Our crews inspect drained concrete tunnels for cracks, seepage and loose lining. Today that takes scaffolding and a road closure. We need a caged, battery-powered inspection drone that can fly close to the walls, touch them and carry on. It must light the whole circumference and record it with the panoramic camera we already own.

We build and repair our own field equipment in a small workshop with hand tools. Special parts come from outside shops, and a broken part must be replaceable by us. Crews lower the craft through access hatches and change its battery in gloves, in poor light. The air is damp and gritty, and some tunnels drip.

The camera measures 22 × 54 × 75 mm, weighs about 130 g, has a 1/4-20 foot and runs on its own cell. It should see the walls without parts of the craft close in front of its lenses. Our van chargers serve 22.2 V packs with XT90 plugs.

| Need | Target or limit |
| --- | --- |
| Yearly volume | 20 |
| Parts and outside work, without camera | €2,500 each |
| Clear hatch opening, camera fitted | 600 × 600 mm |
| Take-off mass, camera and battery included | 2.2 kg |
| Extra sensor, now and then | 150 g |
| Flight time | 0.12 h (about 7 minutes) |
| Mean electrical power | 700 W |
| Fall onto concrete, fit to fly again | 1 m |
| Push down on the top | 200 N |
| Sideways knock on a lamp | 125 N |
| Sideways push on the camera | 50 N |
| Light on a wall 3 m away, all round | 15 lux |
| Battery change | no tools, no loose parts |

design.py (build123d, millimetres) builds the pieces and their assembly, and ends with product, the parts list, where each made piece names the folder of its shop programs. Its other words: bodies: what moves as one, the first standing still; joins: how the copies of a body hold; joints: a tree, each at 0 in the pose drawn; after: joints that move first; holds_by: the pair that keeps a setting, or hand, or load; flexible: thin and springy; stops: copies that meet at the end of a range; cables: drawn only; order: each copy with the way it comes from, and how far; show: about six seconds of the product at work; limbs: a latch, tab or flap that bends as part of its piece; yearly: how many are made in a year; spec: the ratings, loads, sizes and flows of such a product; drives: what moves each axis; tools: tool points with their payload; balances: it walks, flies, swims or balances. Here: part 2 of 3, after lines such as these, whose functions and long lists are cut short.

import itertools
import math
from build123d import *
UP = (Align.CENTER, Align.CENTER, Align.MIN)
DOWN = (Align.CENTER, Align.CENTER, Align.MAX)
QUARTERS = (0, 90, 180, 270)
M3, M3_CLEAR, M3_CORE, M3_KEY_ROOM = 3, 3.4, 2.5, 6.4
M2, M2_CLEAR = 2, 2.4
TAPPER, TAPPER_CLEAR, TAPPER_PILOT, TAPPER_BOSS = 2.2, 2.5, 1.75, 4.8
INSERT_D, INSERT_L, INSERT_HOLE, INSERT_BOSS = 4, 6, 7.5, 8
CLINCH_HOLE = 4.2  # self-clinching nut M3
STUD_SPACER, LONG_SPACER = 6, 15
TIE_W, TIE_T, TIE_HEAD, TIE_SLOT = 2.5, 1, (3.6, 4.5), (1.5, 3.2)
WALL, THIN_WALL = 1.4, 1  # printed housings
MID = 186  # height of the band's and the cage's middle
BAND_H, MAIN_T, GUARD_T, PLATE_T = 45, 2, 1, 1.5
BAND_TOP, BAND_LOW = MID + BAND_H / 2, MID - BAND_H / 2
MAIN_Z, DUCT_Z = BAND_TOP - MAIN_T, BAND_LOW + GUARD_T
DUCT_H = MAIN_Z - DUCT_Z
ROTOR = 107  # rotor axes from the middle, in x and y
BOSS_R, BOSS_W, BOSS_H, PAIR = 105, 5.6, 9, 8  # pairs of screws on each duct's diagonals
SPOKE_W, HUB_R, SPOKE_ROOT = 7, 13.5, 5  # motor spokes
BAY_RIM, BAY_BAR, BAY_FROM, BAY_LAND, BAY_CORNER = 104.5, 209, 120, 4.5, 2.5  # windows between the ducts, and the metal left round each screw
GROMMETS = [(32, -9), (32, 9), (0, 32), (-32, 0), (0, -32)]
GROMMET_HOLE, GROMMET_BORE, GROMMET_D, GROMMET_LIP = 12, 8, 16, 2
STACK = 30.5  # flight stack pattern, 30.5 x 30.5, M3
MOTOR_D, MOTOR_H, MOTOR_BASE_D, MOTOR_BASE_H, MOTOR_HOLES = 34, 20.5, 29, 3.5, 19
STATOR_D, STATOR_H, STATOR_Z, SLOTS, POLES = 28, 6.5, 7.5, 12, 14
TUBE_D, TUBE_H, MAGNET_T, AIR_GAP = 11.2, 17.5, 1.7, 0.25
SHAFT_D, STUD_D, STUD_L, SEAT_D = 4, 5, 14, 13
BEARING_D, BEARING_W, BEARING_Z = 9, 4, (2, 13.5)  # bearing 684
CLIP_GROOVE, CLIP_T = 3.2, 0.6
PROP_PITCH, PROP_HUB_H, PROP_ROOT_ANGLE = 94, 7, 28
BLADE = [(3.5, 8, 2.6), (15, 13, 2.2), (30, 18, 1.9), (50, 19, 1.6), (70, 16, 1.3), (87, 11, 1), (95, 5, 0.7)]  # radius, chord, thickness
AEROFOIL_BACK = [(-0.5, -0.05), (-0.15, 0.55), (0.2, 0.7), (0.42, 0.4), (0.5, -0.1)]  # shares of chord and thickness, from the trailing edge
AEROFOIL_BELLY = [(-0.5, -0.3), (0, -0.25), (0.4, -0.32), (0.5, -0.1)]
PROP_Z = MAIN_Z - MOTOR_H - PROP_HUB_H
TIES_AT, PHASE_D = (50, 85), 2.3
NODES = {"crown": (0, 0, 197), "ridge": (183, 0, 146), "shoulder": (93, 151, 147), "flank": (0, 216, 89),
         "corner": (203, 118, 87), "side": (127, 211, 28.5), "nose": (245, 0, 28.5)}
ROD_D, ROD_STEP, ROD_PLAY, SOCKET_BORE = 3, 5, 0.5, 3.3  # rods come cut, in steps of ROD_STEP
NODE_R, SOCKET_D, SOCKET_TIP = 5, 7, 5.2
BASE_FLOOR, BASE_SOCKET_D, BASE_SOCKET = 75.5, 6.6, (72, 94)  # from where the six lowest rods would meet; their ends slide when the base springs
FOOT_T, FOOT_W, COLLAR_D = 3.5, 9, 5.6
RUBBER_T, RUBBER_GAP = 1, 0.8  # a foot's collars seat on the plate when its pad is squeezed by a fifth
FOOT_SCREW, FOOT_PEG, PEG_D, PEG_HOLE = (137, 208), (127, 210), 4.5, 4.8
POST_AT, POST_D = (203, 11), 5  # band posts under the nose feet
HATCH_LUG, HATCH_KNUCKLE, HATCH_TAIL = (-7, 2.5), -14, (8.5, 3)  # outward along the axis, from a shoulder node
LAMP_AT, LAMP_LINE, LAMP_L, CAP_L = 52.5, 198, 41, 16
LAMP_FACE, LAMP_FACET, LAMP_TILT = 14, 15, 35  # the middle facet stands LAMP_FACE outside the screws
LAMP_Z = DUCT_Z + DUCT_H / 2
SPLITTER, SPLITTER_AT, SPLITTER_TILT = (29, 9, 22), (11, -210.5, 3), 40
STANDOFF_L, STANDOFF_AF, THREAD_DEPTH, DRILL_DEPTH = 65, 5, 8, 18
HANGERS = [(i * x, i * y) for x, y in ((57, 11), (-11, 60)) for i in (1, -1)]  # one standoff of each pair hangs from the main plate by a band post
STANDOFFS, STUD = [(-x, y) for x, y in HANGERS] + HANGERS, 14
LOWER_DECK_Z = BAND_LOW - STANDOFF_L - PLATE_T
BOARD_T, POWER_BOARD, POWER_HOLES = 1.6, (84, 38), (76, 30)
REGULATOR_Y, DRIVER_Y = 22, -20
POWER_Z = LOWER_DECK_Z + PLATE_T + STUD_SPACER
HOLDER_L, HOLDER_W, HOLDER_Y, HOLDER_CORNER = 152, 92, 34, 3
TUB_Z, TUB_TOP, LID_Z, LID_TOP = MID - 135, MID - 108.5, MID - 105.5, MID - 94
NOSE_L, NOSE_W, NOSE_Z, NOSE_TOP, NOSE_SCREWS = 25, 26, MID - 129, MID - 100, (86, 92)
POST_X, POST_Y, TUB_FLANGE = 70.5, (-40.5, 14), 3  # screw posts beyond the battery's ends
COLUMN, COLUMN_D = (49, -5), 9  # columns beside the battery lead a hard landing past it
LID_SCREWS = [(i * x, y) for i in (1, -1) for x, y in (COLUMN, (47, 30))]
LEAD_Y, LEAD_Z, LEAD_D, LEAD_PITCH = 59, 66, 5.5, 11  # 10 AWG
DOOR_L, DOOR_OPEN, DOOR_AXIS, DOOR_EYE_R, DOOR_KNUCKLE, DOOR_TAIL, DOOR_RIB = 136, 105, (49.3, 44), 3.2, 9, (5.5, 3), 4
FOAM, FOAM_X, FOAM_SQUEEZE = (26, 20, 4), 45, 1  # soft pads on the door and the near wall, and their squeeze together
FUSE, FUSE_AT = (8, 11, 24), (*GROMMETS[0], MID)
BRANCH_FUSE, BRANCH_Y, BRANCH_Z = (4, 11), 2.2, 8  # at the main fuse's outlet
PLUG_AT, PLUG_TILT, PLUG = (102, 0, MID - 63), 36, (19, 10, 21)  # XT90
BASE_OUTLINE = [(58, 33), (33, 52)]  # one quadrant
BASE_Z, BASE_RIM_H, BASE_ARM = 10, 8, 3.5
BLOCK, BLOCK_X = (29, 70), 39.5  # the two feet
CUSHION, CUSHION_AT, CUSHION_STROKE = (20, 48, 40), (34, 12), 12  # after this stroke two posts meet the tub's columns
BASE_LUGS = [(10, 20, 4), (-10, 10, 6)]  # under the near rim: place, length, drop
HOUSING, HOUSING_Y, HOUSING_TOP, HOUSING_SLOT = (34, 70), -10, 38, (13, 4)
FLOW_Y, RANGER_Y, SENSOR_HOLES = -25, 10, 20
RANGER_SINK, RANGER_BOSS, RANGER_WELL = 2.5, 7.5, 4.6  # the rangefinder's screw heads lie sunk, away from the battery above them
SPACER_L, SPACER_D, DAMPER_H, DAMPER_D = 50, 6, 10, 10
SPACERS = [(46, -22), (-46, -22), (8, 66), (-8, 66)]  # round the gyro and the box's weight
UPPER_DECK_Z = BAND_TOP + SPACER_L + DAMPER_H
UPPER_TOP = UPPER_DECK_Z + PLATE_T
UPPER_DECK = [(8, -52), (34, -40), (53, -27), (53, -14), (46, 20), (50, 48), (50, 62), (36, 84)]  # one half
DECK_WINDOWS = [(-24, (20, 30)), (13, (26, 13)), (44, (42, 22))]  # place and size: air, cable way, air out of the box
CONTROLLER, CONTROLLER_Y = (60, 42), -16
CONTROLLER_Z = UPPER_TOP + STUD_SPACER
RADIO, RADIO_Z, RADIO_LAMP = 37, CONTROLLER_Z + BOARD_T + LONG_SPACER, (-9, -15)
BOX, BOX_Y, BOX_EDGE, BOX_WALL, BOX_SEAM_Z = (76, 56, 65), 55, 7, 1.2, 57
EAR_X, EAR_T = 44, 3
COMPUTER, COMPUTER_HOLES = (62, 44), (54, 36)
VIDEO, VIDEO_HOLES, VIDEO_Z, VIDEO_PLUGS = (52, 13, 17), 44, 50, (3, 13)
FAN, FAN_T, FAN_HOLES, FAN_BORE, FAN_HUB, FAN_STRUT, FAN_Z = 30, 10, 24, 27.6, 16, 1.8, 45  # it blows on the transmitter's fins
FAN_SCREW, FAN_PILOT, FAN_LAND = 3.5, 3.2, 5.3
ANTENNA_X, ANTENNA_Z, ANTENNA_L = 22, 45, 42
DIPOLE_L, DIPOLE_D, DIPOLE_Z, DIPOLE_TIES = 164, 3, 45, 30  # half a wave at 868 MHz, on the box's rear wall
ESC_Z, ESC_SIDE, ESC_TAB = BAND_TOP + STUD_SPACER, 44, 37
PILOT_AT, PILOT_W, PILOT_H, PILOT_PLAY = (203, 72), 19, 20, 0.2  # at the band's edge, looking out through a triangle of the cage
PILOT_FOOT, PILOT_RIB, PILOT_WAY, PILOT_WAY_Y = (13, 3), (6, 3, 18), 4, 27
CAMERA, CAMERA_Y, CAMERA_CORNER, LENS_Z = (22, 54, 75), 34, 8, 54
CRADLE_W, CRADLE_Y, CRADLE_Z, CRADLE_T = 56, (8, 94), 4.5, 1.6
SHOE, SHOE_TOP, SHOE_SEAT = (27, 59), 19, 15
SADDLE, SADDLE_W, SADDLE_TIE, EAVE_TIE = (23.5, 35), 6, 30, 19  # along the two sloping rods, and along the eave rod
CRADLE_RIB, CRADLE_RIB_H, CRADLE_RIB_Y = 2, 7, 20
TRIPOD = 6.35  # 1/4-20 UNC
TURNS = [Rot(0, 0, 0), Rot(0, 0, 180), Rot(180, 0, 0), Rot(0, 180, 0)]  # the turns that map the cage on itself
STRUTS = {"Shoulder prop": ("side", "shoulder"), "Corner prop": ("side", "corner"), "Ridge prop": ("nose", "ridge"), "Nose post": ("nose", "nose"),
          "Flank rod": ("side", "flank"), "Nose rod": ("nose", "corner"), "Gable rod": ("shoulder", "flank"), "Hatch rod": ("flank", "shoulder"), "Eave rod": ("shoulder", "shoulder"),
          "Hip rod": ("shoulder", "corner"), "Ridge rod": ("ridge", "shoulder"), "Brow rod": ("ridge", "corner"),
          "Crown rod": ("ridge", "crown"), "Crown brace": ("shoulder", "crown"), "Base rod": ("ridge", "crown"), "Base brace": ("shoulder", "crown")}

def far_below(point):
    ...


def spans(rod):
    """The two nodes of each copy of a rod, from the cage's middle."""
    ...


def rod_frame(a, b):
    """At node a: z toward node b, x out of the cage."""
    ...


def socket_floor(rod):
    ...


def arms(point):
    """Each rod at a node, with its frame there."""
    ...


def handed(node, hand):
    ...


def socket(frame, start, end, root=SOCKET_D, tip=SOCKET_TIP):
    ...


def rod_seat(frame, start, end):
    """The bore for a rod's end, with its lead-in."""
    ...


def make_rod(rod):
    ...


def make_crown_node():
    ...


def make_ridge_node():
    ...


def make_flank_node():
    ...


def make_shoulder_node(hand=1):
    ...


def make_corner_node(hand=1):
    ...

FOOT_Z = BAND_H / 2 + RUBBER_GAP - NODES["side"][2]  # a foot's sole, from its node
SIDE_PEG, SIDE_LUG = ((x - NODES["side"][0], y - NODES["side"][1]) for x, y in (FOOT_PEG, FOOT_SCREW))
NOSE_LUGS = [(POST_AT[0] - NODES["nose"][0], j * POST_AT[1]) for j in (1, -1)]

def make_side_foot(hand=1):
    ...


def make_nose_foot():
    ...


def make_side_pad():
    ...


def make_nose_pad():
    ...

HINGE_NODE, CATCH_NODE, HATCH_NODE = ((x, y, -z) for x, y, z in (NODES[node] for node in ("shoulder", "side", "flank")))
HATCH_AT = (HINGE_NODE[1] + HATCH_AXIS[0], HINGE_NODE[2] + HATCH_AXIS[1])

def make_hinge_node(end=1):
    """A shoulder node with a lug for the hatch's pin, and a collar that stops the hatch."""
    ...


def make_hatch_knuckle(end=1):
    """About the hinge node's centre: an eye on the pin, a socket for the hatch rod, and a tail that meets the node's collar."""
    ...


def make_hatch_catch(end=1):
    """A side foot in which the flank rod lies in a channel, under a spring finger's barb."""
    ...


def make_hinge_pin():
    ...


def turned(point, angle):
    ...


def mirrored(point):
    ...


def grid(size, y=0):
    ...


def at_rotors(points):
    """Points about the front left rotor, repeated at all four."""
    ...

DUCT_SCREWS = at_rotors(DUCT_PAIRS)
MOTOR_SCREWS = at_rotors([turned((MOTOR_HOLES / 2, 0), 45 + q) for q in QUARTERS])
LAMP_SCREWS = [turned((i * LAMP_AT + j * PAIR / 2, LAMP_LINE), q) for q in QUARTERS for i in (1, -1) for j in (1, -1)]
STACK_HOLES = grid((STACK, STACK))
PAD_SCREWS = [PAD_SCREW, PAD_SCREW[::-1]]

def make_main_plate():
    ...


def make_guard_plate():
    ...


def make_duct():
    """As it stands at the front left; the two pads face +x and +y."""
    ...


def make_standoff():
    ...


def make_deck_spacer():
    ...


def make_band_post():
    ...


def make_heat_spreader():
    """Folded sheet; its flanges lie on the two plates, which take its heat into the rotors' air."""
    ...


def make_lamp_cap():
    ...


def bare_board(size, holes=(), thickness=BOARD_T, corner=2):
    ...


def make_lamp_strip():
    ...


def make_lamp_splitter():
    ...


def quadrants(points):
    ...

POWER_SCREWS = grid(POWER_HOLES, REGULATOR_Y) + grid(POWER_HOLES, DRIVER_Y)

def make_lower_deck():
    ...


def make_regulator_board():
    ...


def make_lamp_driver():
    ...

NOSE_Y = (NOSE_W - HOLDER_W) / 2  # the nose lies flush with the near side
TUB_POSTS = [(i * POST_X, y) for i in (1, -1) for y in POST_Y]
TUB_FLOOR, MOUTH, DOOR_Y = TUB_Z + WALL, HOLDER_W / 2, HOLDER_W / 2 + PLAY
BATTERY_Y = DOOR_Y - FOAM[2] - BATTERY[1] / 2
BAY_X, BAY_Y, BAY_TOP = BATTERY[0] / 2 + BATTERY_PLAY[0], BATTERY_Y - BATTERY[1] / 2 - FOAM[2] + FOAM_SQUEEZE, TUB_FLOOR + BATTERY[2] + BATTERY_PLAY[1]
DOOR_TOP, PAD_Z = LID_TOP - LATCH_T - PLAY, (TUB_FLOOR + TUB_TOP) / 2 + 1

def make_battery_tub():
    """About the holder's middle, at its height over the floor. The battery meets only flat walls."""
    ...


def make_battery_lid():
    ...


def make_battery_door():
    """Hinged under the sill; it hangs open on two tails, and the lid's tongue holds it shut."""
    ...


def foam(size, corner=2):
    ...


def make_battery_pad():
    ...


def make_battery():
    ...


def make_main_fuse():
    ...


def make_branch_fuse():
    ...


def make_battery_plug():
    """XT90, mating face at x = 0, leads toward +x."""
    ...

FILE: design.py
def make_battery_socket():
    with BuildPart() as half:
        Box(14, PLUG[1] - 1, PLUG[2] - 2, align=(Align.MAX, Align.CENTER, Align.CENTER))
        fillet(half.edges().filter_by(Axis.X), 3)
        with Locations(Plane.YZ), GridLocations(0, LEAD_PITCH, 1, 2):
            Cylinder(2.25, 8, align=UP)
    return half.part


def make_base():
    """Hub of the six lowest rods, sensor housing, seat of the feet and cushions, and two posts that end the cushions' stroke."""
    floor, top, apex = BASE_Z + WALL, BASE_Z + BASE_RIM_H, (0, 0, -NODES["crown"][2])
    frames = [Plane((0, 0, MID + apex[2]), x_dir=f.x_dir, z_dir=f.z_dir) for _, f in arms(apex)]
    with BuildPart() as base:
        with BuildSketch(Plane.XY.offset(BASE_Z)) as plan:
            Polygon(*quadrants(BASE_OUTLINE), align=None)
            fillet(plan.vertices(), 5)
        extrude(amount=BASE_RIM_H)
        with BuildSketch(Plane.XY.offset(floor)):
            offset(plan.sketch_local, amount=-WALL)
        extrude(amount=BASE_RIM_H, mode=Mode.SUBTRACT)
        for frame in frames:
            end = frame.offset(BASE_SOCKET[0] + 2).origin
            reach, rim = math.hypot(end.X, end.Y), BASE_OUTLINE[0][0]
            with BuildSketch(Plane((0, 0, 0), x_dir=(end.X, end.Y, 0), z_dir=(end.Y, -end.X, 0))):
                Polygon((rim - 12, BASE_Z), (rim, BASE_Z), (reach, end.Z - 2.5), (reach + 8, end.Z + 2), (reach + 8, end.Z + 4.5), (rim + 3, top), (rim - 3, top), (rim - 12, floor + 1), align=None)
            extrude(amount=BASE_ARM / 2, both=True)
            add(socket(frame, *BASE_SOCKET, BASE_SOCKET_D, SOCKET_TIP))
        with Locations((0, HOUSING_Y, BASE_Z)):
            Box(*HOUSING, HOUSING_TOP - BASE_Z, align=UP)
            Box(HOUSING[0] - 2 * THIN_WALL, HOUSING[1] - 2 * THIN_WALL, HOUSING_TOP - WALL - BASE_Z, align=UP, mode=Mode.SUBTRACT)
        with BuildSketch(Plane.XZ.offset(-HOUSING_Y)):
            with Locations((0, HOUSING_TOP - 9)):
                SlotOverall(*HOUSING_SLOT)
        extrude(amount=HOUSING[1] / 2, both=True, mode=Mode.SUBTRACT)
        with Locations((0, FLOW_Y, HOUSING_TOP)), GridLocations(SENSOR_HOLES, 0, 2, 1):
            Hole(M2_CLEAR / 2, WALL)
        with Locations((0, RANGER_Y, HOUSING_TOP)), GridLocations(SENSOR_HOLES, 0, 2, 1):
            Cylinder(RANGER_BOSS / 2, RANGER_SINK + WALL, align=DOWN)
            CounterBoreHole(M2_CLEAR / 2, RANGER_WELL / 2, RANGER_SINK, RANGER_SINK + WALL)
        with BuildSketch(Plane.XY.offset(floor)):
            with Locations(*[(i * CUSHION_AT[0], CUSHION_AT[1] + j * (CUSHION[1] + WALL) / 2) for i in (1, -1) for j in (1, -1)]):
                Rectangle(CUSHION[0] + 6, WALL)  # these ribs place the cushions, and spread their load on the feet
        extrude(amount=BASE_RIM_H / 2)
        with Locations(*[(x, y, BASE_Z) for x, y in LID_SCREWS[::2]]):
            Cylinder(COLUMN_D / 2, TUB_Z - CUSHION_STROKE - BASE_Z, align=UP)
            with Locations((0, 0, WALL)):
                Cylinder(M3_KEY_ROOM / 2, TUB_Z, align=UP, mode=Mode.SUBTRACT)
        with BuildSketch(Plane.XZ.offset(BASE_OUTLINE[1][1] - 5)):
            for x, length, drop in BASE_LUGS:
                with Locations((x, BASE_Z)):
                    Rectangle(length - 1, drop, align=(Align.CENTER, Align.MAX))
        extrude(amount=5)
        for frame in frames:
            add(rod_seat(frame, BASE_FLOOR, BASE_SOCKET[1]), mode=Mode.SUBTRACT)
    return base.part


def make_base_foot():
    return foam((*BLOCK, BASE_Z))


def make_base_cushion():
    return foam((CUSHION[2], CUSHION[1], CUSHION[0]))


def down_sensor(size, lenses, lens_d, lens_h):
    with BuildPart() as sensor:
        Box(*size, align=DOWN)
        fillet(sensor.edges().filter_by(Axis.Z), 2)
        with Locations((0, 0, -size[2])), GridLocations(lens_d + 1.5, 0, lenses, 1):
            Cylinder(lens_d / 2, lens_h, align=DOWN)
        with GridLocations(SENSOR_HOLES, 0, 2, 1):
            Hole(M2 / 2, 5)
    return sensor.part


def make_flow_sensor():
    return down_sensor((26, 22, 9), 1, 12, 10)


def make_rangefinder():
    return down_sensor((28, 18, 14), 2, 11, 6)


# ---------------------------------------------------------------- upper stack

EARS = [(EAR_X, BOX_Y), (-EAR_X, BOX_Y)]
FAN_SCREWS = [(i * FAN_HOLES / 2, i * FAN_HOLES / 2) for i in (1, -1)]


def make_upper_deck():
    with BuildPart() as deck:
        with BuildSketch() as plan:
            Polygon(*UPPER_DECK, *[(-x, y) for x, y in reversed(UPPER_DECK)], align=None)
            fillet(plan.vertices(), 6)
            for y, size in DECK_WINDOWS:
                with Locations((0, y)):
                    RectangleRounded(*size, 6, mode=Mode.SUBTRACT)
            with Locations(*SPACERS, *grid((STACK, STACK), CONTROLLER_Y), *grid(COMPUTER_HOLES, BOX_Y)):
                Circle(M3_CLEAR / 2, mode=Mode.SUBTRACT)
            with Locations(*EARS):
                Circle(CLINCH_HOLE / 2, mode=Mode.SUBTRACT)
        extrude(amount=PLATE_T)
    return deck.part


def make_flight_controller():
    return bare_board(CONTROLLER, STACK_HOLES)


def make_upper_box():
    length, width, height = BOX
    with BuildPart() as room:
        Box(length - 2 * BOX_WALL, width - 2 * BOX_WALL, height - BOX_WALL, align=UP)
        fillet(room.edges().filter_by(Axis.Z) + room.edges().group_by(Axis.Z)[-1], BOX_EDGE / 2 + 0.6 - BOX_WALL)
    with BuildPart() as box:
        Box(*BOX, align=UP)
        fillet(box.edges().filter_by(Axis.Z) + box.edges().group_by(Axis.Z)[-1], BOX_EDGE / 2 + 0.6)
        with BuildSketch():
            RectangleRounded(2 * EAR_X + 9, 14, 4)
        extrude(amount=EAR_T)
        with BuildSketch(Plane.XZ):
            Polygon((EAR_X + 1, EAR_T), (length / 2, 14), (-length / 2, 14), (-EAR_X - 1, EAR_T), align=None)
        gussets = extrude(amount=0.7, both=True, mode=Mode.PRIVATE)
        with GridLocations(0, 11, 1, 2):
            add(gussets)
        add(room.part, mode=Mode.SUBTRACT)
        with GridLocations(2 * EAR_X, 0, 2, 1):
            Hole(M3_CLEAR / 2)
        with BuildSketch(Plane.XY.offset(BOX_SEAM_Z)):
            Rectangle(length, width)
            RectangleRounded(length - 0.6, width - 0.6, BOX_EDGE / 2 + 0.3, mode=Mode.SUBTRACT)
        extrude(amount=0.8, mode=Mode.SUBTRACT)  # the line under the top
        with BuildSketch(Plane.XZ):
            with Locations((0, VIDEO_Z)), GridLocations(VIDEO_HOLES, 0, 2, 1):
                Circle(M2_CLEAR / 2)
            with Locations((sum(VIDEO_PLUGS) / 2, VIDEO_Z)):
                RectangleRounded(22, 8, 2)  # the transmitter's two leads are plugged here when the box is down
            with Locations((18, 0)):
                RectangleRounded(18, 32, 4)  # the box comes down over the computer's leads
        extrude(amount=width, mode=Mode.SUBTRACT)
        with BuildSketch(Plane.XZ):
            with Locations((0, FAN_Z)):
                Circle(FAN_BORE / 2)
                with GridLocations(FAN_BORE / 5, 0, 4, 1):
                    Rectangle(BOX_WALL, FAN, mode=Mode.SUBTRACT)  # the fan's grille
                with Locations(*FAN_SCREWS):
                    Circle(FAN_LAND, mode=Mode.SUBTRACT)
                    Circle(FAN_SCREW / 2 + 0.15)
            with Locations((0, ANTENNA_Z)), GridLocations(2 * ANTENNA_X, 0, 2, 1):
                Circle(6.3 / 2)  # antenna bulkheads
            with Locations((0, 16)), GridLocations(8, 0, 8, 1):
                SlotOverall(18, 4.5, rotation=90)  # the air leaves along the computer's fins
        extrude(amount=-width, mode=Mode.SUBTRACT)
        with BuildSketch(Plane.YZ):
            with Locations((0, DIPOLE_Z)), GridLocations(DIPOLE_TIES, DIPOLE_D + TIE_SLOT[0], 2, 2):
                Rectangle(*TIE_SLOT[::-1])
        extrude(amount=-length, mode=Mode.SUBTRACT)
    return box.part


def make_fan_frame():
    """Outlet at z = 0."""
    with BuildPart() as frame:
        with BuildSketch():
            RectangleRounded(FAN, FAN, 2.5)
            Circle(FAN_BORE / 2, mode=Mode.SUBTRACT)
            with GridLocations(FAN_HOLES, FAN_HOLES, 2, 2):
                Circle(FAN_PILOT / 2, mode=Mode.SUBTRACT)
        extrude(amount=FAN_T)
        with BuildSketch():
            Circle(FAN_HUB / 2)
            with PolarLocations(FAN_BORE / 4 + 0.5, 3, -90):
                Rectangle(FAN_BORE / 2, 3.4)
        extrude(amount=FAN_STRUT)
    return frame.part


def make_fan_rotor():
    low, high = FAN_STRUT + 0.4, FAN_T - 0.5
    with BuildPart() as blade:
        for radius, lean, chord in ((FAN_HUB / 2 - 0.8, 48, 8), (FAN_BORE / 2 - 1.5, 34, 10)):
            with BuildSketch(Plane.YZ.offset(radius).shift_origin((radius, 0, (low + high) / 2))):
                Rectangle(chord, 0.7, rotation=lean)
        loft()
    with BuildPart() as rotor:
        with Locations((0, 0, low)):
            Cylinder(FAN_HUB / 2, high - low, align=UP)
        with PolarLocations(0, 7):
            add(blade.part)
    return rotor.part


def make_radio_antenna():
    """A T dipole along y; its arms lie against x = 0."""
    with BuildPart() as dipole:
        with Locations((-DIPOLE_D / 2, 0)):
            Cylinder(DIPOLE_D / 2, DIPOLE_L, rotation=(90, 0, 0))
        Box(5, 12, 9, align=(Align.MAX, Align.CENTER, Align.CENTER))
    return dipole.part


def make_computer():
    with BuildPart() as computer:
        add(bare_board(COMPUTER, grid(COMPUTER_HOLES)))
        with Locations((-4, 0, BOARD_T)):
            Box(36, 34, 5, align=UP)
            with GridLocations(4.3, 0, 9, 1):
                Box(1.2, 34, 18, align=UP)  # heat sink
        with Locations((22, 0, BOARD_T)), GridLocations(0, 12, 1, 2):
            Box(9, 10, 4, align=UP)  # sockets
    return computer.part


def make_video_transmitter():
    """Its mounting face at y = 0."""
    with BuildPart() as video:
        Box(*VIDEO, align=(Align.CENTER, Align.MIN, Align.CENTER))
        with Locations((0, VIDEO[1], 0)), GridLocations(5, 0, 7, 1):
            Box(2.5, 6, VIDEO[2], mode=Mode.SUBTRACT)  # cooling grooves
        with Locations(Plane.XZ), GridLocations(VIDEO_HOLES, 0, 2, 1):
            Hole(M2 / 2, 5)
        with Locations(*[(x, 0, 0) for x in VIDEO_PLUGS]):
            Box(8, 2, 4.5, mode=Mode.SUBTRACT)  # sockets
    return video.part


def make_antenna():
    with BuildPart() as antenna:
        Cylinder(4.5, ANTENNA_L, align=UP)
        fillet(antenna.edges().group_by(Axis.Z)[-1], 3)
        Cylinder(3, 7, align=DOWN)
    return antenna.part


def make_radio():
    with BuildPart() as radio:
        add(bare_board((RADIO, RADIO), STACK_HOLES))
        with Locations((0, 1, BOARD_T)):
            Box(20, 22, 3, align=UP)  # screening can
        with Locations((15, 0, BOARD_T)):
            Box(4.5, 9, 4, align=UP)  # socket
    return radio.part


def make_radio_lamp():
    with BuildPart() as lamp:
        Cylinder(2, 6, align=UP)
        fillet(lamp.edges().group_by(Axis.Z)[-1], 1.9)
    return lamp.part


def make_damper():
    with BuildPart() as damper:
        Cylinder(DAMPER_D / 2, DAMPER_H, align=UP)
        chamfer(damper.edges().filter_by(GeomType.CIRCLE), 1)
        Cylinder(M3 / 2, 6, align=DOWN)
        with Locations((0, 0, DAMPER_H)):
            Hole(M3 / 2, 5)
    return damper.part


def make_speed_controller():
    with BuildPart() as esc:
        add(bare_board((ESC_SIDE, ESC_SIDE), STACK_HOLES, corner=3))
        with Locations((ESC_SIDE / 2, 0)):
            Box(ESC_TAB - ESC_SIDE / 2, 24, BOARD_T, align=(Align.MIN, Align.CENTER, Align.MIN))  # battery pads and shunt
        with Locations((0, 0, BOARD_T)):
            with GridLocations(7, 7.5, 3, 4):
                Box(5, 6, 1, align=UP)  # transistors; twelve more lie underneath
            with Locations((-18.5, 0)):
                Box(5, 11, 3, align=UP)  # signal socket
        with GridLocations(7, 7.5, 3, 4):
            Box(5, 6, 1, align=DOWN)
    return esc.part


def make_capacitor():
    with BuildPart() as can:
        Cylinder(6.25, 20, align=UP)
        fillet(can.edges().group_by(Axis.Z)[-1], 0.8)
    return can.part


PILOT_SCREWS = [(LAMP_LINE, LAMP_AT + j * PAIR / 2) for j in (1, -1)]  # a lamp's two upper screws hold the bracket


def make_pilot_bracket():
    (x, y), (width, thick), half = PILOT_AT, PILOT_FOOT, PILOT_W / 2 + PILOT_PLAY + WALL
    with BuildPart() as bracket:
        with BuildSketch(Plane.XZ):
            Polygon((-3, 0), (width - 3, 0), (4, PILOT_H + 4), (-4, PILOT_H + 4), (-4, PILOT_H), align=None)
            with Locations((0, PILOT_H)):
                Circle(M2_CLEAR / 2, mode=Mode.SUBTRACT)
        extrude(amount=half, both=True)
        with BuildSketch(Plane.YZ):
            Polygon((-half - PILOT_RIB[1], 0), (half + PILOT_RIB[1], 0), (half, PILOT_RIB[2]), (-half, PILOT_RIB[2]), align=None)  # a rib outside each cheek
        extrude(amount=PILOT_RIB[0])
        with Locations((0, 0, thick)):
            Box(4 * width, PILOT_W + 2 * PILOT_PLAY, 2 * PILOT_H, align=UP, mode=Mode.SUBTRACT)
        with BuildSketch():
            with Locations((LAMP_LINE - x, 0)):
                Rectangle(2 * BAY_LAND, y - PILOT_WAY_Y + PILOT_WAY, align=(Align.CENTER, Align.MAX))
            with Locations((0, PILOT_WAY_Y - y)):
                SlotCenterToCenter(PILOT_WAY / 2, 2 * PILOT_WAY)
                Circle(PILOT_WAY / 2, mode=Mode.SUBTRACT)  # the lead drops into the band, and stays off the plate's edge
            with Locations(*[(u - x, v - y) for u, v in PILOT_SCREWS]):
                Circle(TAPPER_CLEAR / 2, mode=Mode.SUBTRACT)
        extrude(amount=thick)
    return bracket.part


def make_pilot_camera():
    with BuildPart() as camera:
        Box(12, PILOT_W, PILOT_W)
        fillet(camera.edges().filter_by(Axis.X), 2)
        with Locations(Plane.YZ):
            Cylinder(7, 16, align=UP)
        with Locations(Plane.XZ.offset(PILOT_W / 2), Plane.ZX.offset(PILOT_W / 2)):
            Hole(M2 / 2, 4.5)
    return camera.part


# ---------------------------------------------------------------- panoramic camera

FLANK, SHOULDER = Vector(handed("flank", -1)), Vector(handed("shoulder", -1))
EAVE_Y = math.hypot(SHOULDER.Y - FLANK.Y, SHOULDER.Z - FLANK.Z)  # from the flank node up to the eave rod
CAMERA_LEAN = math.degrees(math.atan2(SHOULDER.Z - FLANK.Z, SHOULDER.Y - FLANK.Y))


GABLES = [Plane((0, 0, 0), x_dir=(0, 0, -1), z_dir=(i * SHOULDER.X, EAVE_Y, 0)) for i in (1, -1)]
EAVE = Plane((0, EAVE_Y, 0), x_dir=(0, 0, -1), z_dir=(1, 0, 0))
CRADLE_TIES = [frame.offset(SADDLE_TIE) for frame in GABLES] + [EAVE.offset(i * EAVE_TIE) for i in (1, -1)]
CRADLE_TOP = CRADLE_Z + CRADLE_T


def make_camera_cradle():
    """About the flank node, in the plane of the three rods that carry it; four cable ties draw the rods into its saddles."""
    seats = [*[(frame, *SADDLE) for frame in GABLES], (EAVE, 4 - CRADLE_W / 2, CRADLE_W / 2 - 4)]
    with BuildPart() as cradle:
        with BuildSketch(Plane.XY.offset(CRADLE_Z)):
            with Locations((0, sum(CRADLE_Y) / 2)):
                RectangleRounded(CRADLE_W, CRADLE_Y[1] - CRADLE_Y[0], 5)
        extrude(amount=CRADLE_T)
        with BuildSketch(Plane.XY.offset(CRADLE_Z)):
            with Locations((0, CAMERA_Y)):
                RectangleRounded(*SHOE, 3)
        extrude(amount=SHOE_TOP + 3 - CRADLE_Z)
        with Locations((0, CAMERA_Y, SHOE_TOP)):
            Box(CAMERA[0] + 0.6, SHOE[1], 3, align=UP, mode=Mode.SUBTRACT)  # two cheeks keep the camera from turning
        with Locations((0, CAMERA_Y, CRADLE_Z)):
            with GridLocations(0, 37, 1, 2):
                Box(SHOE[0] - 2 * CRADLE_T, 18, SHOE_TOP - CRADLE_T - CRADLE_Z, align=UP, mode=Mode.SUBTRACT)
            Cylinder(7, SHOE_SEAT - CRADLE_Z, align=UP, mode=Mode.SUBTRACT)
            Cylinder(TRIPOD / 2 + 0.2, SHOE_TOP, align=UP, mode=Mode.SUBTRACT)
        with BuildSketch(Plane.XY.offset(CRADLE_Z)):
            with Locations((0, CRADLE_RIB_Y)):
                Rectangle(2 * CRADLE_RIB_Y * SHOULDER.X / EAVE_Y - SADDLE_W - 1, CRADLE_RIB + 1)  # from saddle to saddle
                with GridLocations(SHOE[0] - CRADLE_RIB, 0, 2, 1):
                    Rectangle(CRADLE_RIB, EAVE_Y - CRADLE_RIB_Y - ROD_D, align=(Align.CENTER, Align.MIN))  # under the shoe, to the eave rod
        extrude(amount=-CRADLE_RIB_H)
        for frame, start, end in seats:
            with BuildSketch(frame.offset(start)):
                with Locations((-CRADLE_Z - 1, 0)):
                    Rectangle(CRADLE_Z + 1.5, SADDLE_W, align=(Align.MIN, Align.CENTER))
            extrude(amount=end - start)
            with BuildSketch(frame.offset(start)):
                with Locations((ROD_D, 0)):
                    SlotCenterToCenter(2 * ROD_D - SOCKET_BORE + ROD_D, SOCKET_BORE)
            extrude(amount=end - start, mode=Mode.SUBTRACT)
        with Locations(*CRADLE_TIES), GridLocations(0, SADDLE_W + TIE_SLOT[0], 1, 2):
            Box(3 * CRADLE_TOP, *TIE_SLOT, mode=Mode.SUBTRACT)
    return cradle.part


def make_camera_pad():
    with BuildPart() as pad:
        with BuildSketch():
            RectangleRounded(CAMERA[0] - 2, CAMERA[1] - 2 * CAMERA_CORNER, 2)
            Circle(TRIPOD / 2 + 0.3, mode=Mode.SUBTRACT)
        extrude(amount=RUBBER_T)
    return pad.part


def make_camera():
    thick, wide, tall = CAMERA
    with BuildPart() as camera:
        with BuildSketch(Plane.YZ):
            RectangleRounded(wide, tall, CAMERA_CORNER, align=(Align.CENTER, Align.MIN))
        extrude(amount=thick / 2, both=True)
        fillet([e for f in camera.faces().filter_by(Axis.X) for e in f.edges()], 2)
        Cylinder(TRIPOD / 2, 6, align=UP, mode=Mode.SUBTRACT)
        with BuildSketch(Plane.YZ.offset(thick / 2)):
            with Locations((0, 19)):
                RectangleRounded(36, 24, 2)  # screen
        extrude(amount=-0.4, mode=Mode.SUBTRACT)
        with BuildSketch(Plane.XZ.offset(wide / 2)):
            with Locations((2, 28)):
                RectangleRounded(9, 10, 2.5)  # mode button
            with Locations((-6, 33)):
                Circle(1.5)  # status lamp
        extrude(amount=0.7)
    return camera.part


def make_camera_lens():
    with BuildPart() as lens:
        with BuildSketch(Plane.XZ):
            with BuildLine():
                Polyline((0, 3), (0, 0), (12, 0), (11.5, 1), (9.5, 1))
                TangentArc((0, 3), (9.5, 1), tangent=(1, 0))
            make_face()
        revolve(axis=Axis.Z)
    return lens.part

# ---------------------------------------------------------------- motor and propeller; the motor's mounting face is z = 0

def make_motor_base():
    with BuildPart() as base:
        with BuildSketch():
            Circle(MOTOR_BASE_D / 2)
            with PolarLocations(MOTOR_BASE_D / 2, 4, 45):
                Circle(5, mode=Mode.SUBTRACT)  # open between the four arms
            with PolarLocations(MOTOR_HOLES / 2, 4):
                Circle(M3 / 2, mode=Mode.SUBTRACT)
        extrude(amount=MOTOR_BASE_H)
        Cylinder(TUBE_D / 2, TUBE_H, align=UP)
        Hole(BEARING_D / 2 - 0.6)
        with Locations((0, 0, BEARING_Z[0] - BEARING_W / 2), (0, 0, BEARING_Z[1])):
            Cylinder(BEARING_D / 2, 1.5 * BEARING_W, align=UP, mode=Mode.SUBTRACT)
    return base.part


TOOTH_W, COIL_FROM, COIL_TO = 1.8, 8, 12.8


def make_motor_core():
    with BuildPart() as core:
        with BuildSketch(Plane.XY.offset(STATOR_Z)):
            Circle(STATOR_D / 2)
            Circle(STATOR_D / 2 - 1, mode=Mode.SUBTRACT)
            with PolarLocations(STATOR_D / 2, SLOTS, 180 / SLOTS):
                Rectangle(4, 1.4, mode=Mode.SUBTRACT)
            with PolarLocations(STATOR_D / 2 - 0.5, SLOTS):
                Rectangle(7, TOOTH_W, align=(Align.MAX, Align.CENTER))
            Circle(COIL_FROM - 0.6)
            Circle(TUBE_D / 2, mode=Mode.SUBTRACT)
        extrude(amount=STATOR_H)
    return core.part


def make_motor_windings():
    with BuildPart() as coil:
        with BuildSketch(Plane.YZ.offset(COIL_FROM)):
            with Locations((0, STATOR_Z + STATOR_H / 2)):
                RectangleRounded(4, STATOR_H + 4, 1.6)
                Rectangle(TOOTH_W, STATOR_H, mode=Mode.SUBTRACT)
        extrude(amount=COIL_TO - COIL_FROM - 0.2)
    with BuildPart() as windings:
        with PolarLocations(0, SLOTS):
            add(coil.part)
        with BuildSketch(Plane.XY.offset(STATOR_Z - 2.6)):
            Circle(COIL_TO - 1)
            Circle(COIL_TO - 2.5, mode=Mode.SUBTRACT)  # the links from coil to coil
        extrude(amount=1.2)
    return windings.part


MAGNET_R = STATOR_D / 2 + AIR_GAP


def make_motor_magnets():
    with BuildPart() as magnets:
        with BuildSketch(Plane.XY.offset(STATOR_Z - 0.5)):
            Circle(MAGNET_R + MAGNET_T)
            Circle(MAGNET_R, mode=Mode.SUBTRACT)
            with PolarLocations(MAGNET_R, POLES):
                Rectangle(2 * MAGNET_T - 0.8, 1, mode=Mode.SUBTRACT)
        extrude(amount=STATOR_H + 1)
    return magnets.part


def make_motor_bell():
    shaft, groove, rim, lid = SHAFT_D / 2, BEARING_Z[0] - CLIP_T, MOTOR_D / 2, MOTOR_H - 2.5
    with BuildPart() as bell:
        with BuildSketch(Plane.XZ):
            Polygon((0, 0.5), (shaft, 0.5), (shaft, groove), (CLIP_GROOVE / 2, groove), (CLIP_GROOVE / 2, BEARING_Z[0]), (shaft, BEARING_Z[0]), (shaft, TUBE_H),
                    (2.8, TUBE_H), (2.8, lid), (MAGNET_R + MAGNET_T, lid), (MAGNET_R + MAGNET_T, MOTOR_BASE_H + 1.5), (rim, MOTOR_BASE_H + 1.5), (rim, lid + 0.9),
                    (rim - 0.6, lid + 1.5), (SEAT_D / 2, lid + 1.5), (SEAT_D / 2, MOTOR_H), (STUD_D / 2, MOTOR_H), (STUD_D / 2, MOTOR_H + STUD_L - 0.5),
                    (STUD_D / 2 - 0.5, MOTOR_H + STUD_L), (0, MOTOR_H + STUD_L), align=None)
        revolve(axis=Axis.Z)
        with BuildSketch(Plane.XY.offset(lid)):
            with PolarLocations(11, 6):
                Circle(3.7)  # air windows between six spokes
        extrude(amount=2, mode=Mode.SUBTRACT)
    return bell.part


def ring(bore, outside, height):
    with BuildPart() as sleeve:
        Cylinder(outside / 2, height, align=UP)
        Hole(bore / 2)
    return sleeve.part


def make_motor_clip():
    with BuildPart() as clip:
        with BuildSketch():
            Circle(3.5)
            Circle(CLIP_GROOVE / 2, mode=Mode.SUBTRACT)
            Rectangle(4, 2.7, align=(Align.MIN, Align.CENTER), mode=Mode.SUBTRACT)
        extrude(amount=CLIP_T)
    return clip.part


def make_propeller(hand):
    """Lifts toward +z; hand 1 turns anticlockwise seen from above."""
    with BuildPart() as blade:
        for radius, chord, thick in BLADE:
            angle = min(PROP_ROOT_ANGLE, math.degrees(math.atan(PROP_PITCH / (2 * math.pi * radius))))
            back, belly = ([turned((u * chord, v * thick), angle) for u, v in side] for side in (AEROFOIL_BACK, AEROFOIL_BELLY))
            with BuildSketch(Plane.YZ.offset(radius).shift_origin((radius, 0, PROP_HUB_H / 2))):
                with BuildLine():
                    Spline(*back)
                    Spline(*belly)
                    Line(back[0], belly[0])
                make_face()
        loft()
    with BuildPart() as propeller:
        Cylinder(SEAT_D / 2, PROP_HUB_H, align=UP)
        with PolarLocations(0, 3):
            add(blade.part)
        Hole(STUD_D / 2 + 0.03)
        if hand < 0:
            mirror(about=Plane.XZ, mode=Mode.REPLACE)
    return propeller.part


def tie(length, width):
    """Drawn tight round a section that lies along +x from the origin; its head stands at the far end."""
    with BuildPart() as strap:
        with BuildSketch():
            with Locations((length / 2, 0)):
                RectangleRounded(length + 2 * TIE_T, width + 2 * TIE_T, TIE_T)
                Rectangle(length, width, mode=Mode.SUBTRACT)
            with Locations((length + 0.5, 0)):
                Rectangle(*TIE_HEAD, align=(Align.MIN, Align.CENTER))
        extrude(amount=TIE_W / 2, both=True)
    return strap.part


def make_cable_tie():
    """Round a spoke and its three wires."""
    return tie(SPOKE_W, MAIN_T + PHASE_D)


def make_cradle_tie():
    return tie(CRADLE_TOP + ROD_D / 2, SADDLE_W)


def make_antenna_tie():
    return tie(BOX_WALL + DIPOLE_D, DIPOLE_D)


def make_lead_tie():
    """Drawn tight round a main lead; its head can't pass the grommet."""
    with BuildPart() as strap:
        with BuildSketch():
            Circle(LEAD_D / 2 + TIE_T)
            with Locations((LEAD_D / 2 + 0.5, 0)):
                Rectangle(*TIE_HEAD, align=(Align.MIN, Align.CENTER))
            Circle(LEAD_D / 2, mode=Mode.SUBTRACT)
        extrude(amount=TIE_W)
    return strap.part


# ---------------------------------------------------------------- standard parts

def make_grommet():
    with BuildPart() as grommet:
        with Locations((0, 0, GROMMET_LIP / 2), (0, 0, -MAIN_T - GROMMET_LIP / 2)):
            Cylinder(GROMMET_D / 2, GROMMET_LIP)
        fillet(grommet.edges(), 0.8)
        Cylinder(GROMMET_HOLE / 2, MAIN_T, align=DOWN)
        Hole(GROMMET_BORE / 2)
    return grommet.part


def screw(d, length, head, key):
    """head: its outline (radius, height) from the rim upward; key: across the flats of its socket."""
    with BuildPart() as body:
        with BuildSketch(Plane.XZ):
            Polygon((0, -length), (0.38 * d, -length), (d / 2, 0.12 * d - length), (d / 2, 0), *head, (0, head[-1][1]), align=None)
        revolve(axis=Axis.Z)
        with BuildSketch(Plane.XY.offset(head[-1][1])):
            RegularPolygon(key / 2, 6, major_radius=False)
        extrude(amount=-0.55 * head[-1][1], mode=Mode.SUBTRACT)
    return body.part


def make_button_screw(length):
    return screw(M3, length, [(2.85, 0), (2.85, 0.3), (2.3, 1.1), (1.25, 1.65)], 2)


def make_small_screw():
    return screw(M2, 5, [(1.9, 0), (1.9, 1.8), (1.75, 2)], 1.5)


def make_camera_screw():
    return screw(TRIPOD, 9.5, [(5.5, 0), (5.5, 1), (4.2, 2.6), (2.6, 3.3)], 4)


def make_tapping_screw(d=TAPPER, length=9.5):
    with BuildPart() as body:
        with BuildSketch(Plane.XZ):
            Polygon((0, -length), (0.1 * d, -length), (d / 2, 0.8 * d - length), (d / 2, 0), (0.95 * d, 0), (0.95 * d, 0.48 * d), (0.64 * d, 0.82 * d), (0.36 * d, 0.82 * d), (0, 0.32 * d), align=None)
        revolve(axis=Axis.Z)
    return body.part


def make_clinch_nut():
    with BuildPart() as body:
        Cylinder(6.3 / 2, 1.5, align=UP)
        Cylinder(CLINCH_HOLE / 2, 0.9, align=DOWN)
        Hole(M3 / 2)
    return body.part


def make_stud():
    with BuildPart() as stud:
        Cylinder(M3 / 2, STUD, align=DOWN)
    return stud.part


def make_insert():
    with BuildPart() as insert:
        Cylinder(INSERT_D / 2, INSERT_L, align=DOWN)
        Hole(M3 / 2)
    return insert.part


def nut(d, flats, height, collar=0):
    with BuildPart() as body:
        with BuildSketch():
            RegularPolygon(flats / 2, 6, major_radius=False)
        extrude(amount=height)
        if collar:
            Cylinder(0.47 * flats, height + collar, align=UP)
        Hole(d / 2)
    return body.part


# ---------------------------------------------------------------- places

def above(points, z):
    """Heads up, shanks down."""
    return [Pos(x, y, z) for x, y in points]


def below(points, z):
    return [Pos(x, y, z) * Rot(180, 0, 0) for x, y in points]


CAGE = Pos(0, 0, MID)
HOLDER = Pos(0, HOLDER_Y, 0)
BOX_AT = Pos(0, BOX_Y, UPPER_TOP)
CRADLE = CAGE * Pos(FLANK) * Rot(CAMERA_LEAN, 0, 0)
CAMERA_AT = CRADLE * Pos(0, CAMERA_Y, SHOE_TOP + RUBBER_GAP)
COUPLING = Pos(PLUG_AT) * Rot(0, PLUG_TILT, 0) * Pos(-PLUG[0] / 2, 0, 0)
ROTOR_AXES = at_rotors([(0, 0)])
MOTORS = [Rot(0, 0, q) * Pos(ROTOR, ROTOR, MAIN_Z) * Rot(0, 0, 45) * Rot(180, 0, 0) for q in QUARTERS]
PROPS = [Pos(x, y, PROP_Z) * Rot(0, 0, q + 20) for (x, y), q in zip(ROTOR_AXES, QUARTERS)]
PANELS = [Rot(0, 0, q) * Pos(i * LAMP_AT, LAMP_LINE, LAMP_Z) * Rot(0, 90 - 90 * i, 0) for q in QUARTERS for i in (1, -1)]
FACET_RISE = (DUCT_H - LAMP_FACET) / 4  # from a knee to the middle of a sloping facet
FACETS = [Pos(0, LAMP_FACE - abs(k) * FACET_RISE * math.tan(math.radians(LAMP_TILT)), k * (LAMP_FACET / 2 + FACET_RISE)) * Rot(k * LAMP_TILT - 90, 0, 0) for k in (1, 0, -1)]
STRIPS = [panel * facet for panel in PANELS for facet in FACETS]
SPLITTERS = [Rot(0, 0, q + 180) * Pos(SPLITTER_AT) * CAGE * Rot(0, SPLITTER_TILT, 0) for q in QUARTERS]
TUB_HOLES = [(x, y + HOLDER_Y) for x, y in TUB_POSTS]
CONTROLLER_HOLES = grid((STACK, STACK), CONTROLLER_Y)
COMPUTER_SCREWS = grid(COMPUTER_HOLES, BOX_Y)
ANTENNAS = [BOX_AT * Pos(i * ANTENNA_X, BOX[1] / 2, ANTENNA_Z) * Rot(-90, 0, 0) for i in (1, -1)]
FAN_AT = BOX_AT * Pos(0, BOX[1] / 2 - BOX_WALL - FAN_T, FAN_Z) * Rot(-90, 0, 0)
DIPOLE = BOX_AT * Pos(-BOX[0] / 2, 0, DIPOLE_Z)
PILOT = Pos(*PILOT_AT, BAND_TOP + PILOT_H)
STUDS = [(STACK_HOLES, MAIN_Z, MAIN_T), (POWER_SCREWS, LOWER_DECK_Z, PLATE_T), (CONTROLLER_HOLES + COMPUTER_SCREWS, UPPER_DECK_Z, PLATE_T)]  # holes, and the plate that they are in
ENDS = {"front": 1, "rear": -1}
SOLE_Z = BAND_H / 2 + RUBBER_GAP + FOOT_T  # under the heads of the feet's screws, from the middle


def nodes(node, hand=1):
    return [CAGE * turn * Pos(handed(node, hand)) for turn in TURNS]


def off_hatch(places):
    return [place for place in places if not far_below(tuple(place.position - CAGE.position))]


def at_hatch(point, end):
    return CAGE * Pos(end * point[0], *point[1:])


def rods(rod):
    stick = make_rod(rod)
    return [CAGE * rod_frame(a, b).offset(socket_floor(rod) + ROD_PLAY).location * stick for a, b in spans(rod)]


def side_pads(hand):
    (x, y), (u, v) = SIDE_PEG, SIDE_LUG
    middle = Pos((x + u) / 2, hand * (y + v) / 2, FOOT_Z - RUBBER_GAP) * Rot(0, 0, hand * math.degrees(math.atan2(v - y, u - x)))
    return [place * middle for place in nodes("side", hand)]


def copies(piece, places):
    return [place * piece for place in places]


if __name__ == "__main__":
    tapper, small, locknut = make_tapping_screw(), make_small_screw(), nut(M3, 5.5, 2.4, 1.6)
    m3 = {length: make_button_screw(length) for length in (5, 8, 12, 14, 16)}
    assembly = Compound(children=[
        Pos(0, 0, MAIN_Z) * make_main_plate(),  # Main plate-1
        Pos(0, 0, BAND_LOW) * make_guard_plate(),  # Guard plate-1
        *copies(make_duct(), [Rot(0, 0, q) * Pos(ROTOR, ROTOR, DUCT_Z) for q in QUARTERS]),  # Duct
        *copies(tapper, above(DUCT_SCREWS, BAND_TOP) + below(DUCT_SCREWS + at_rotors(PAD_SCREWS), BAND_LOW)),  # Duct screw
        *copies(make_band_post(), above(mirrored(POST_AT) + HANGERS, DUCT_Z)),  # Band post
        *copies(make_stud(), above(HANGERS, BAND_LOW + GUARD_T / 2 + STUD / 2)),  # Hanger stud, thread lock
        *copies(make_insert(), above(mirrored(FOOT_SCREW), MAIN_Z) + below(mirrored(FOOT_SCREW), DUCT_Z) + below(TUB_HOLES, TUB_TOP)),  # Insert
        *copies(make_motor_base(), MOTORS),  # Motor base
        *copies(make_motor_core(), MOTORS),  # Motor stator core
        *copies(make_motor_windings(), MOTORS),  # Motor windings
        *copies(make_motor_bell(), MOTORS),  # Motor bell
        *copies(make_motor_magnets(), MOTORS),  # Motor magnets
        *copies(ring(7.4, BEARING_D, BEARING_W), [m * Pos(0, 0, z) for m in MOTORS for z in BEARING_Z]),  # Motor bearing outer ring
        *copies(ring(SHAFT_D, 7.3, BEARING_W), [m * Pos(0, 0, z) for m in MOTORS for z in BEARING_Z]),  # Motor bearing inner ring
        *copies(make_motor_clip(), [m * Pos(0, 0, BEARING_Z[0] - CLIP_T) for m in MOTORS]),  # Motor clip
        *copies(m3[5], above(MOTOR_SCREWS, BAND_TOP)),  # Motor screw, thread lock
        *copies(make_propeller(-1), PROPS[0::2]),  # Propeller clockwise
        *copies(make_propeller(1), PROPS[1::2]),  # Propeller anticlockwise
        *copies(nut(STUD_D, 8, 4.7, 1.5), below(ROTOR_AXES, PROP_Z)),  # Propeller nut
        *copies(make_cable_tie(), [Rot(0, 0, q + 45) * Pos(ROTOR * math.sqrt(2) - r, -SPOKE_W / 2, MAIN_Z + (MAIN_T + PHASE_D) / 2) * Plane.YZ.location for q in QUARTERS for r in TIES_AT]),  # Cable tie
        *copies(make_heat_spreader(), PANELS),  # Heat spreader
        *copies(make_lamp_cap(), [p * Pos(LAMP_L / 2, 0, 0) for p in PANELS]),  # Lamp cap
        *copies(make_lamp_strip(), STRIPS),  # Lamp strip
        *copies(make_lamp_splitter(), SPLITTERS),  # Lamp splitter
        *copies(tapper, above([p for p in LAMP_SCREWS if min(math.dist(p, q) for q in PILOT_SCREWS) > 1], BAND_TOP) + below(LAMP_SCREWS, BAND_LOW)),  # Lamp screw
        Pos(0, 0, ESC_Z) * make_speed_controller(),  # Speed controller-1
        Pos(ESC_SIDE / 2 - 1, 0, ESC_Z + BOARD_T) * make_capacitor(),  # Capacitor-1
        *copies(make_grommet(), above(GROMMETS, BAND_TOP)),  # Grommet
        *copies(make_lead_tie(), above(GROMMETS[:2], BAND_TOP + GROMMET_LIP)),  # Lead tie
        Pos(FUSE_AT) * make_main_fuse(),  # Main fuse-1
        *copies(make_branch_fuse(), [Pos(FUSE_AT) * Pos(-FUSE[0] / 2, j * BRANCH_Y, BRANCH_Z) * Rot(0, -90, 0) for j in (1, -1)]),  # Branch fuse
        Pos(*PILOT_AT, BAND_TOP) * make_pilot_bracket(),  # Pilot bracket-1
        PILOT * make_pilot_camera(),  # Pilot camera-1
        *copies(make_tapping_screw(length=13), above(PILOT_SCREWS, BAND_TOP + PILOT_FOOT[1])),  # Bracket screw
        *copies(small, [PILOT * Rot(a, 0, 0) * Pos(0, 0, PILOT_W / 2 + PILOT_PLAY + WALL) for a in (90, -90)]),  # Pilot screw, nylon patch
        *copies(make_standoff(), above(STANDOFFS, BAND_LOW - STANDOFF_L)),  # Standoff
        *copies(m3[8], above(STANDOFFS[:4], DUCT_Z) + above(HANGERS, BAND_TOP) + below(STANDOFFS, LOWER_DECK_Z) + below(SPACERS, MAIN_Z)),  # Pillar screw, thread lock
        Pos(0, 0, LOWER_DECK_Z) * make_lower_deck(),  # Lower deck-1
        Pos(0, REGULATOR_Y, POWER_Z) * make_regulator_board(),  # Regulator board-1
        Pos(0, DRIVER_Y, POWER_Z) * make_lamp_driver(),  # Lamp driver-1
        *copies(ring(M3, 6, STUD_SPACER), [place for holes, z, thick in STUDS for place in above(holes, z + thick)]),  # Stud spacer
        *copies(m3[16], [place for holes, z, _ in STUDS for place in below(holes, z)]),  # Board stud, thread lock
        *copies(ring(M3, 6, LONG_SPACER), above(CONTROLLER_HOLES, CONTROLLER_Z + BOARD_T)),  # Long spacer
        *copies(m3[8], above(CONTROLLER_HOLES, RADIO_Z + BOARD_T)),  # Flight stack screw, thread lock
        *copies(locknut, above(STACK_HOLES, ESC_Z + BOARD_T) + above(POWER_SCREWS, POWER_Z + BOARD_T) + above(COMPUTER_SCREWS, CONTROLLER_Z + BOARD_T)),  # Board nut
        HOLDER * make_battery_lid(),  # Battery lid-1
        HOLDER * make_battery_tub(),  # Battery tub-1
        HOLDER * Pos(0, BATTERY_Y, TUB_FLOOR) * make_battery(),  # Battery-1
        HOLDER * make_battery_door(),  # Battery door-1
        *copies(make_battery_pad(), [HOLDER * Pos(i * FOAM_X, y, PAD_Z) * Rot(90, 0, 0) for y in (DOOR_Y, BAY_Y + FOAM[2]) for i in (1, -1)]),  # Battery pad
        *copies(make_hinge_pin(), [place * Rot(0, -90 * i, 0) for i in (1, -1) for place in (HOLDER * Pos(i * HOLDER_L / 2, *DOOR_AXIS), at_hatch((HINGE_NODE[0] + HATCH_LUG[1], *HATCH_AT), i))]),  # Hinge pin
        *copies(tapper, above([(x, HOLDER_Y + NOSE_Y) for x in NOSE_SCREWS], NOSE_TOP)),  # Nose screw
        *copies(m3[14], below(LID_SCREWS, LID_TOP - WALL)),  # Lid screw
        *copies(locknut, above(LID_SCREWS, LOWER_DECK_Z + PLATE_T)),  # Lid nut
        *copies(m3[8], below(TUB_HOLES, TUB_TOP - TUB_FLANGE)),  # Holder screw, thread lock
        COUPLING * make_battery_plug(),  # Battery plug-1
        COUPLING * make_battery_socket(),  # Battery socket-1
        make_base(),  # Base-1
        *copies(make_base_foot(), [Pos(i * BLOCK_X, 0, 0) for i in (1, -1)]),  # Base foot
        *copies(make_base_cushion(), [Pos(i * CUSHION_AT[0] - CUSHION[0] / 2, CUSHION_AT[1], BASE_Z + WALL + CUSHION[2] / 2) * Rot(0, 90, 0) for i in (1, -1)]),  # Base cushion
        Pos(0, FLOW_Y, HOUSING_TOP - WALL) * make_flow_sensor(),  # Flow sensor-1
        Pos(0, RANGER_Y, HOUSING_TOP - RANGER_SINK - WALL) * make_rangefinder(),  # Rangefinder-1
        *copies(small, [Pos(i * SENSOR_HOLES / 2, y, HOUSING_TOP - sink) for y, sink in ((FLOW_Y, 0), (RANGER_Y, RANGER_SINK)) for i in (1, -1)]),  # Sensor screw, nylon patch
        *copies(make_deck_spacer(), above(SPACERS, BAND_TOP)),  # Deck spacer
        *copies(make_damper(), above(SPACERS, BAND_TOP + SPACER_L)),  # Damper
        Pos(0, 0, UPPER_DECK_Z) * make_upper_deck(),  # Upper deck-1
        *copies(m3[5], above(SPACERS, UPPER_TOP)),  # Deck screw, thread lock
        Pos(0, CONTROLLER_Y, CONTROLLER_Z) * make_flight_controller(),  # Flight controller-1
        Pos(0, CONTROLLER_Y, RADIO_Z) * make_radio(),  # Radio receiver-1
        Pos(RADIO_LAMP[0], CONTROLLER_Y + RADIO_LAMP[1], RADIO_Z + BOARD_T) * make_radio_lamp(),  # Radio lamp-1
        Pos(0, BOX_Y, CONTROLLER_Z) * make_computer(),  # Computer-1
        BOX_AT * make_upper_box(),  # Upper box-1
        BOX_AT * Pos(0, BOX_WALL - BOX[1] / 2, VIDEO_Z) * make_video_transmitter(),  # Video transmitter-1
        *copies(small, [BOX_AT * Pos(i * VIDEO_HOLES / 2, -BOX[1] / 2, VIDEO_Z) * Rot(90, 0, 0) for i in (1, -1)]),  # Video screw, nylon patch
        *copies(make_antenna(), ANTENNAS),  # Antenna
        *copies(nut(6, 8, 2), [a * Pos(0, 0, -BOX_WALL - 2) for a in ANTENNAS]),  # Antenna nut
        FAN_AT * make_fan_frame(),  # Fan frame-1
        FAN_AT * make_fan_rotor(),  # Fan rotor-1
        *copies(make_tapping_screw(FAN_SCREW), [FAN_AT * Pos(x, -z, FAN_T + BOX_WALL) for x, z in FAN_SCREWS]),  # Fan screw
        DIPOLE * make_radio_antenna(),  # Radio antenna-1
        *copies(make_antenna_tie(), [DIPOLE * Pos(BOX_WALL, j * DIPOLE_TIES / 2, 0) * Rot(90, 0, 180) for j in (1, -1)]),  # Antenna tie
        *copies(m3[8], above(EARS, UPPER_TOP + EAR_T)),  # Box screw, thread lock
        *copies(make_clinch_nut(), below(EARS, UPPER_DECK_Z)),  # Box nut
        *copies(make_side_pad(), side_pads(1) + side_pads(-1)),  # Side pad
        *copies(make_nose_pad(), [p * Pos(NOSE_LUGS[0][0], 0, FOOT_Z - RUBBER_GAP) * Rot(0, 0, 90) for p in nodes("nose")]),  # Nose pad
        *copies(make_side_foot(1), off_hatch(nodes("side", 1))),  # Side foot left
        *copies(make_side_foot(-1), off_hatch(nodes("side", -1))),  # Side foot right
        *copies(make_nose_foot(), nodes("nose")),  # Nose foot
        *copies(m3[12], above(mirrored(FOOT_SCREW) + mirrored(POST_AT), MID + SOLE_Z) + below(mirrored(FOOT_SCREW) + mirrored(POST_AT), MID - SOLE_Z)),  # Foot screw, thread lock
        *copies(make_shoulder_node(1), off_hatch(nodes("shoulder", 1))),  # Shoulder node left
        *copies(make_shoulder_node(-1), off_hatch(nodes("shoulder", -1))),  # Shoulder node right
        *copies(make_corner_node(1), nodes("corner", 1)),  # Corner node left
        *copies(make_corner_node(-1), nodes("corner", -1)),  # Corner node right
        *copies(make_ridge_node(), nodes("ridge")),  # Ridge node
        *copies(make_flank_node(), nodes("flank")),  # Flank node
        CAGE * Pos(NODES["crown"]) * make_crown_node(),  # Crown node-1
        at_hatch(HINGE_NODE, 1) * make_hinge_node(1),  # Hinge node front-1
        at_hatch(HINGE_NODE, -1) * make_hinge_node(-1),  # Hinge node rear-1
        at_hatch(HINGE_NODE, 1) * make_hatch_knuckle(1),  # Hatch knuckle front-1
        at_hatch(HINGE_NODE, -1) * make_hatch_knuckle(-1),  # Hatch knuckle rear-1
        at_hatch(CATCH_NODE, 1) * make_hatch_catch(1),  # Hatch catch front-1
        at_hatch(CATCH_NODE, -1) * make_hatch_catch(-1),  # Hatch catch rear-1
        *rods("Shoulder prop"),  # Shoulder prop
        *rods("Corner prop"),  # Corner prop
        *rods("Ridge prop"),  # Ridge prop
        *rods("Nose post"),  # Nose post
        *rods("Flank rod"),  # Flank rod
        *rods("Nose rod"),  # Nose rod
        *rods("Gable rod"),  # Gable rod
        *rods("Hatch rod"),  # Hatch rod
        *rods("Eave rod"),  # Eave rod
        *rods("Hip rod"),  # Hip rod
        *rods("Ridge rod"),  # Ridge rod
        *rods("Brow rod"),  # Brow rod
        *rods("Crown rod"),  # Crown rod
        *rods("Crown brace"),  # Crown brace
        *rods("Base rod"),  # Base rod
        *rods("Base brace"),  # Base brace
        CRADLE * make_camera_cradle(),  # Camera cradle-1
        *copies(make_cradle_tie(), [CRADLE * frame.location * Pos(-CRADLE_TOP, 0, 0) for frame in CRADLE_TIES]),  # Cradle tie
        CAMERA_AT * Pos(0, 0, -RUBBER_GAP) * make_camera_pad(),  # Camera pad-1
        CAMERA_AT * make_camera(),  # Panoramic camera-1
        *copies(make_camera_lens(), [CAMERA_AT * Pos(0, 0, LENS_Z) * Rot(0, a, 0) * Pos(0, 0, CAMERA[0] / 2) for a in (90, -90)]),  # Camera lens
        CRADLE * Pos(0, CAMERA_Y, SHOE_SEAT) * Rot(180, 0, 0) * make_camera_screw(),  # Camera screw-1
    ])


# ---------------------------------------------------------------- the product

def each(name, numbers):
    return [f"{name}-{n}" for n in (range(1, numbers + 1) if isinstance(numbers, int) else numbers)]


def made(folder, material, finish):
    return {"folder": folder, "material": material, "finish": finish}


def bought(name, material, finish, grams, threads=()):
    return {"bought": name, "material": material, "finish": finish, "grams": grams, **({"threads": list(threads)} if threads else {})}


def thread(d, pitch, start, end, male=False):
    return {"male": male, "d": d, "pitch": pitch, "from": list(start), "to": list(end)}


def tapped_ends(length):
    return {"threads": [thread(M3, 0.5, (0, 0, 0), (0, 0, THREAD_DEPTH)), thread(M3, 0.5, (0, 0, length), (0, 0, length - THREAD_DEPTH))]}


def m2_pair(pitch):
    return [thread(M2, 0.4, (i * pitch / 2, 0, 0), (i * pitch / 2, 0, -5)) for i in (1, -1)]


def slug(name):
    return name.lower().replace(" ", "_")


PLATE_METAL, DECK_METAL = "aluminium 7075-T6", "aluminium 6061-T6"
CARBON, BLACK, GREY = "#1f2023 plastic", "#25262a plastic", "#4a4d55 plastic"
CARBON_DENSITY = 1.55  # g/cm3
MOTOR = "brushless outrunner motor 2806.5, 1300 KV, shaft 5, sensorless"
PANORAMIC = "360 degree action camera with its own cell and card, 1/4-20 foot"
COOLING_FAN = "axial fan 30 x 30 x 10, 12 V, 7 m3/h"
RECEIVER = "radio control and telemetry receiver 868 MHz, 5 V 1 W"
NODE_PIECES = {"Side foot left": ("side", 1), "Side foot right": ("side", -1), "Nose foot": ("nose", 1), "Shoulder node left": ("shoulder", 1), "Shoulder node right": ("shoulder", -1),
               "Corner node left": ("corner", 1), "Corner node right": ("corner", -1), "Ridge node": ("ridge", 1), "Flank node": ("flank", 1)}
HATCH_PIECES = {"Hinge node": HINGE_NODE, "Hatch catch": CATCH_NODE}

NODE_AT = {(end * x, y, z): f"{piece} {name}-1" for piece, (x, y, z) in HATCH_PIECES.items() for name, end in ENDS.items()}
for piece, node in NODE_PIECES.items():
    points = [tuple(s * v for s, v in zip(signs, handed(*node))) for signs in ((1, 1, 1), (-1, -1, 1), (1, -1, -1), (-1, 1, -1))]
    NODE_AT |= {point: f"{piece}-{n}" for n, point in enumerate([p for p in points if p not in NODE_AT], 1)}
NODE_AT |= {NODES["crown"]: "Crown node-1", (0, 0, -NODES["crown"][2]): "Base-1"}
ROD_AT = {f"{rod}-{n}": pair for rod in STRUTS for n, pair in enumerate(spans(rod), 1)}
CRADLE_RODS = [rod for rod, pair in ROD_AT.items() if all(p[1] <= SHOULDER.Y and p[2] >= FLANK.Z for p in pair)]
CATCH_RODS = [rod for rod, pair in ROD_AT.items() if rod.startswith("Flank rod") and HATCH_NODE in pair]
HATCH = [NODE_AT[HATCH_NODE], *CATCH_RODS, *each("Hatch rod", 2), *[f"Hatch knuckle {name}-1" for name in ENDS]]
ROTORS = ["front left", "rear left", "rear right", "front right"]
PROP_COPIES = ["Propeller clockwise-1", "Propeller anticlockwise-1", "Propeller clockwise-2", "Propeller anticlockwise-2"]
TOP, BOTTOM, FAR = [0, 0, 1], [0, 0, -1], [0, 1, 0]


def stator(n):
    return [f"Motor base-{n}", f"Motor stator core-{n}", f"Motor windings-{n}", *each("Motor bearing outer ring", (2 * n - 1, 2 * n))]


def rotor(n):
    return [f"Motor bell-{n}", f"Motor magnets-{n}", f"Motor clip-{n}", *each("Motor bearing inner ring", (2 * n - 1, 2 * n))]


def put(what, way=None, travel=30):
    step = {"put": [what] if isinstance(what, str) else what}
    return step | {"from": [round(v, 5) for v in way], "travel": travel} if way else step


def group(name, way, travel, *steps):
    return [{"group": name, "steps": list(steps)}, put("@" + name, way, travel)]


def facing(place, way=(0, 0, 1)):
    return tuple((place * Pos(way)).position - place.position)
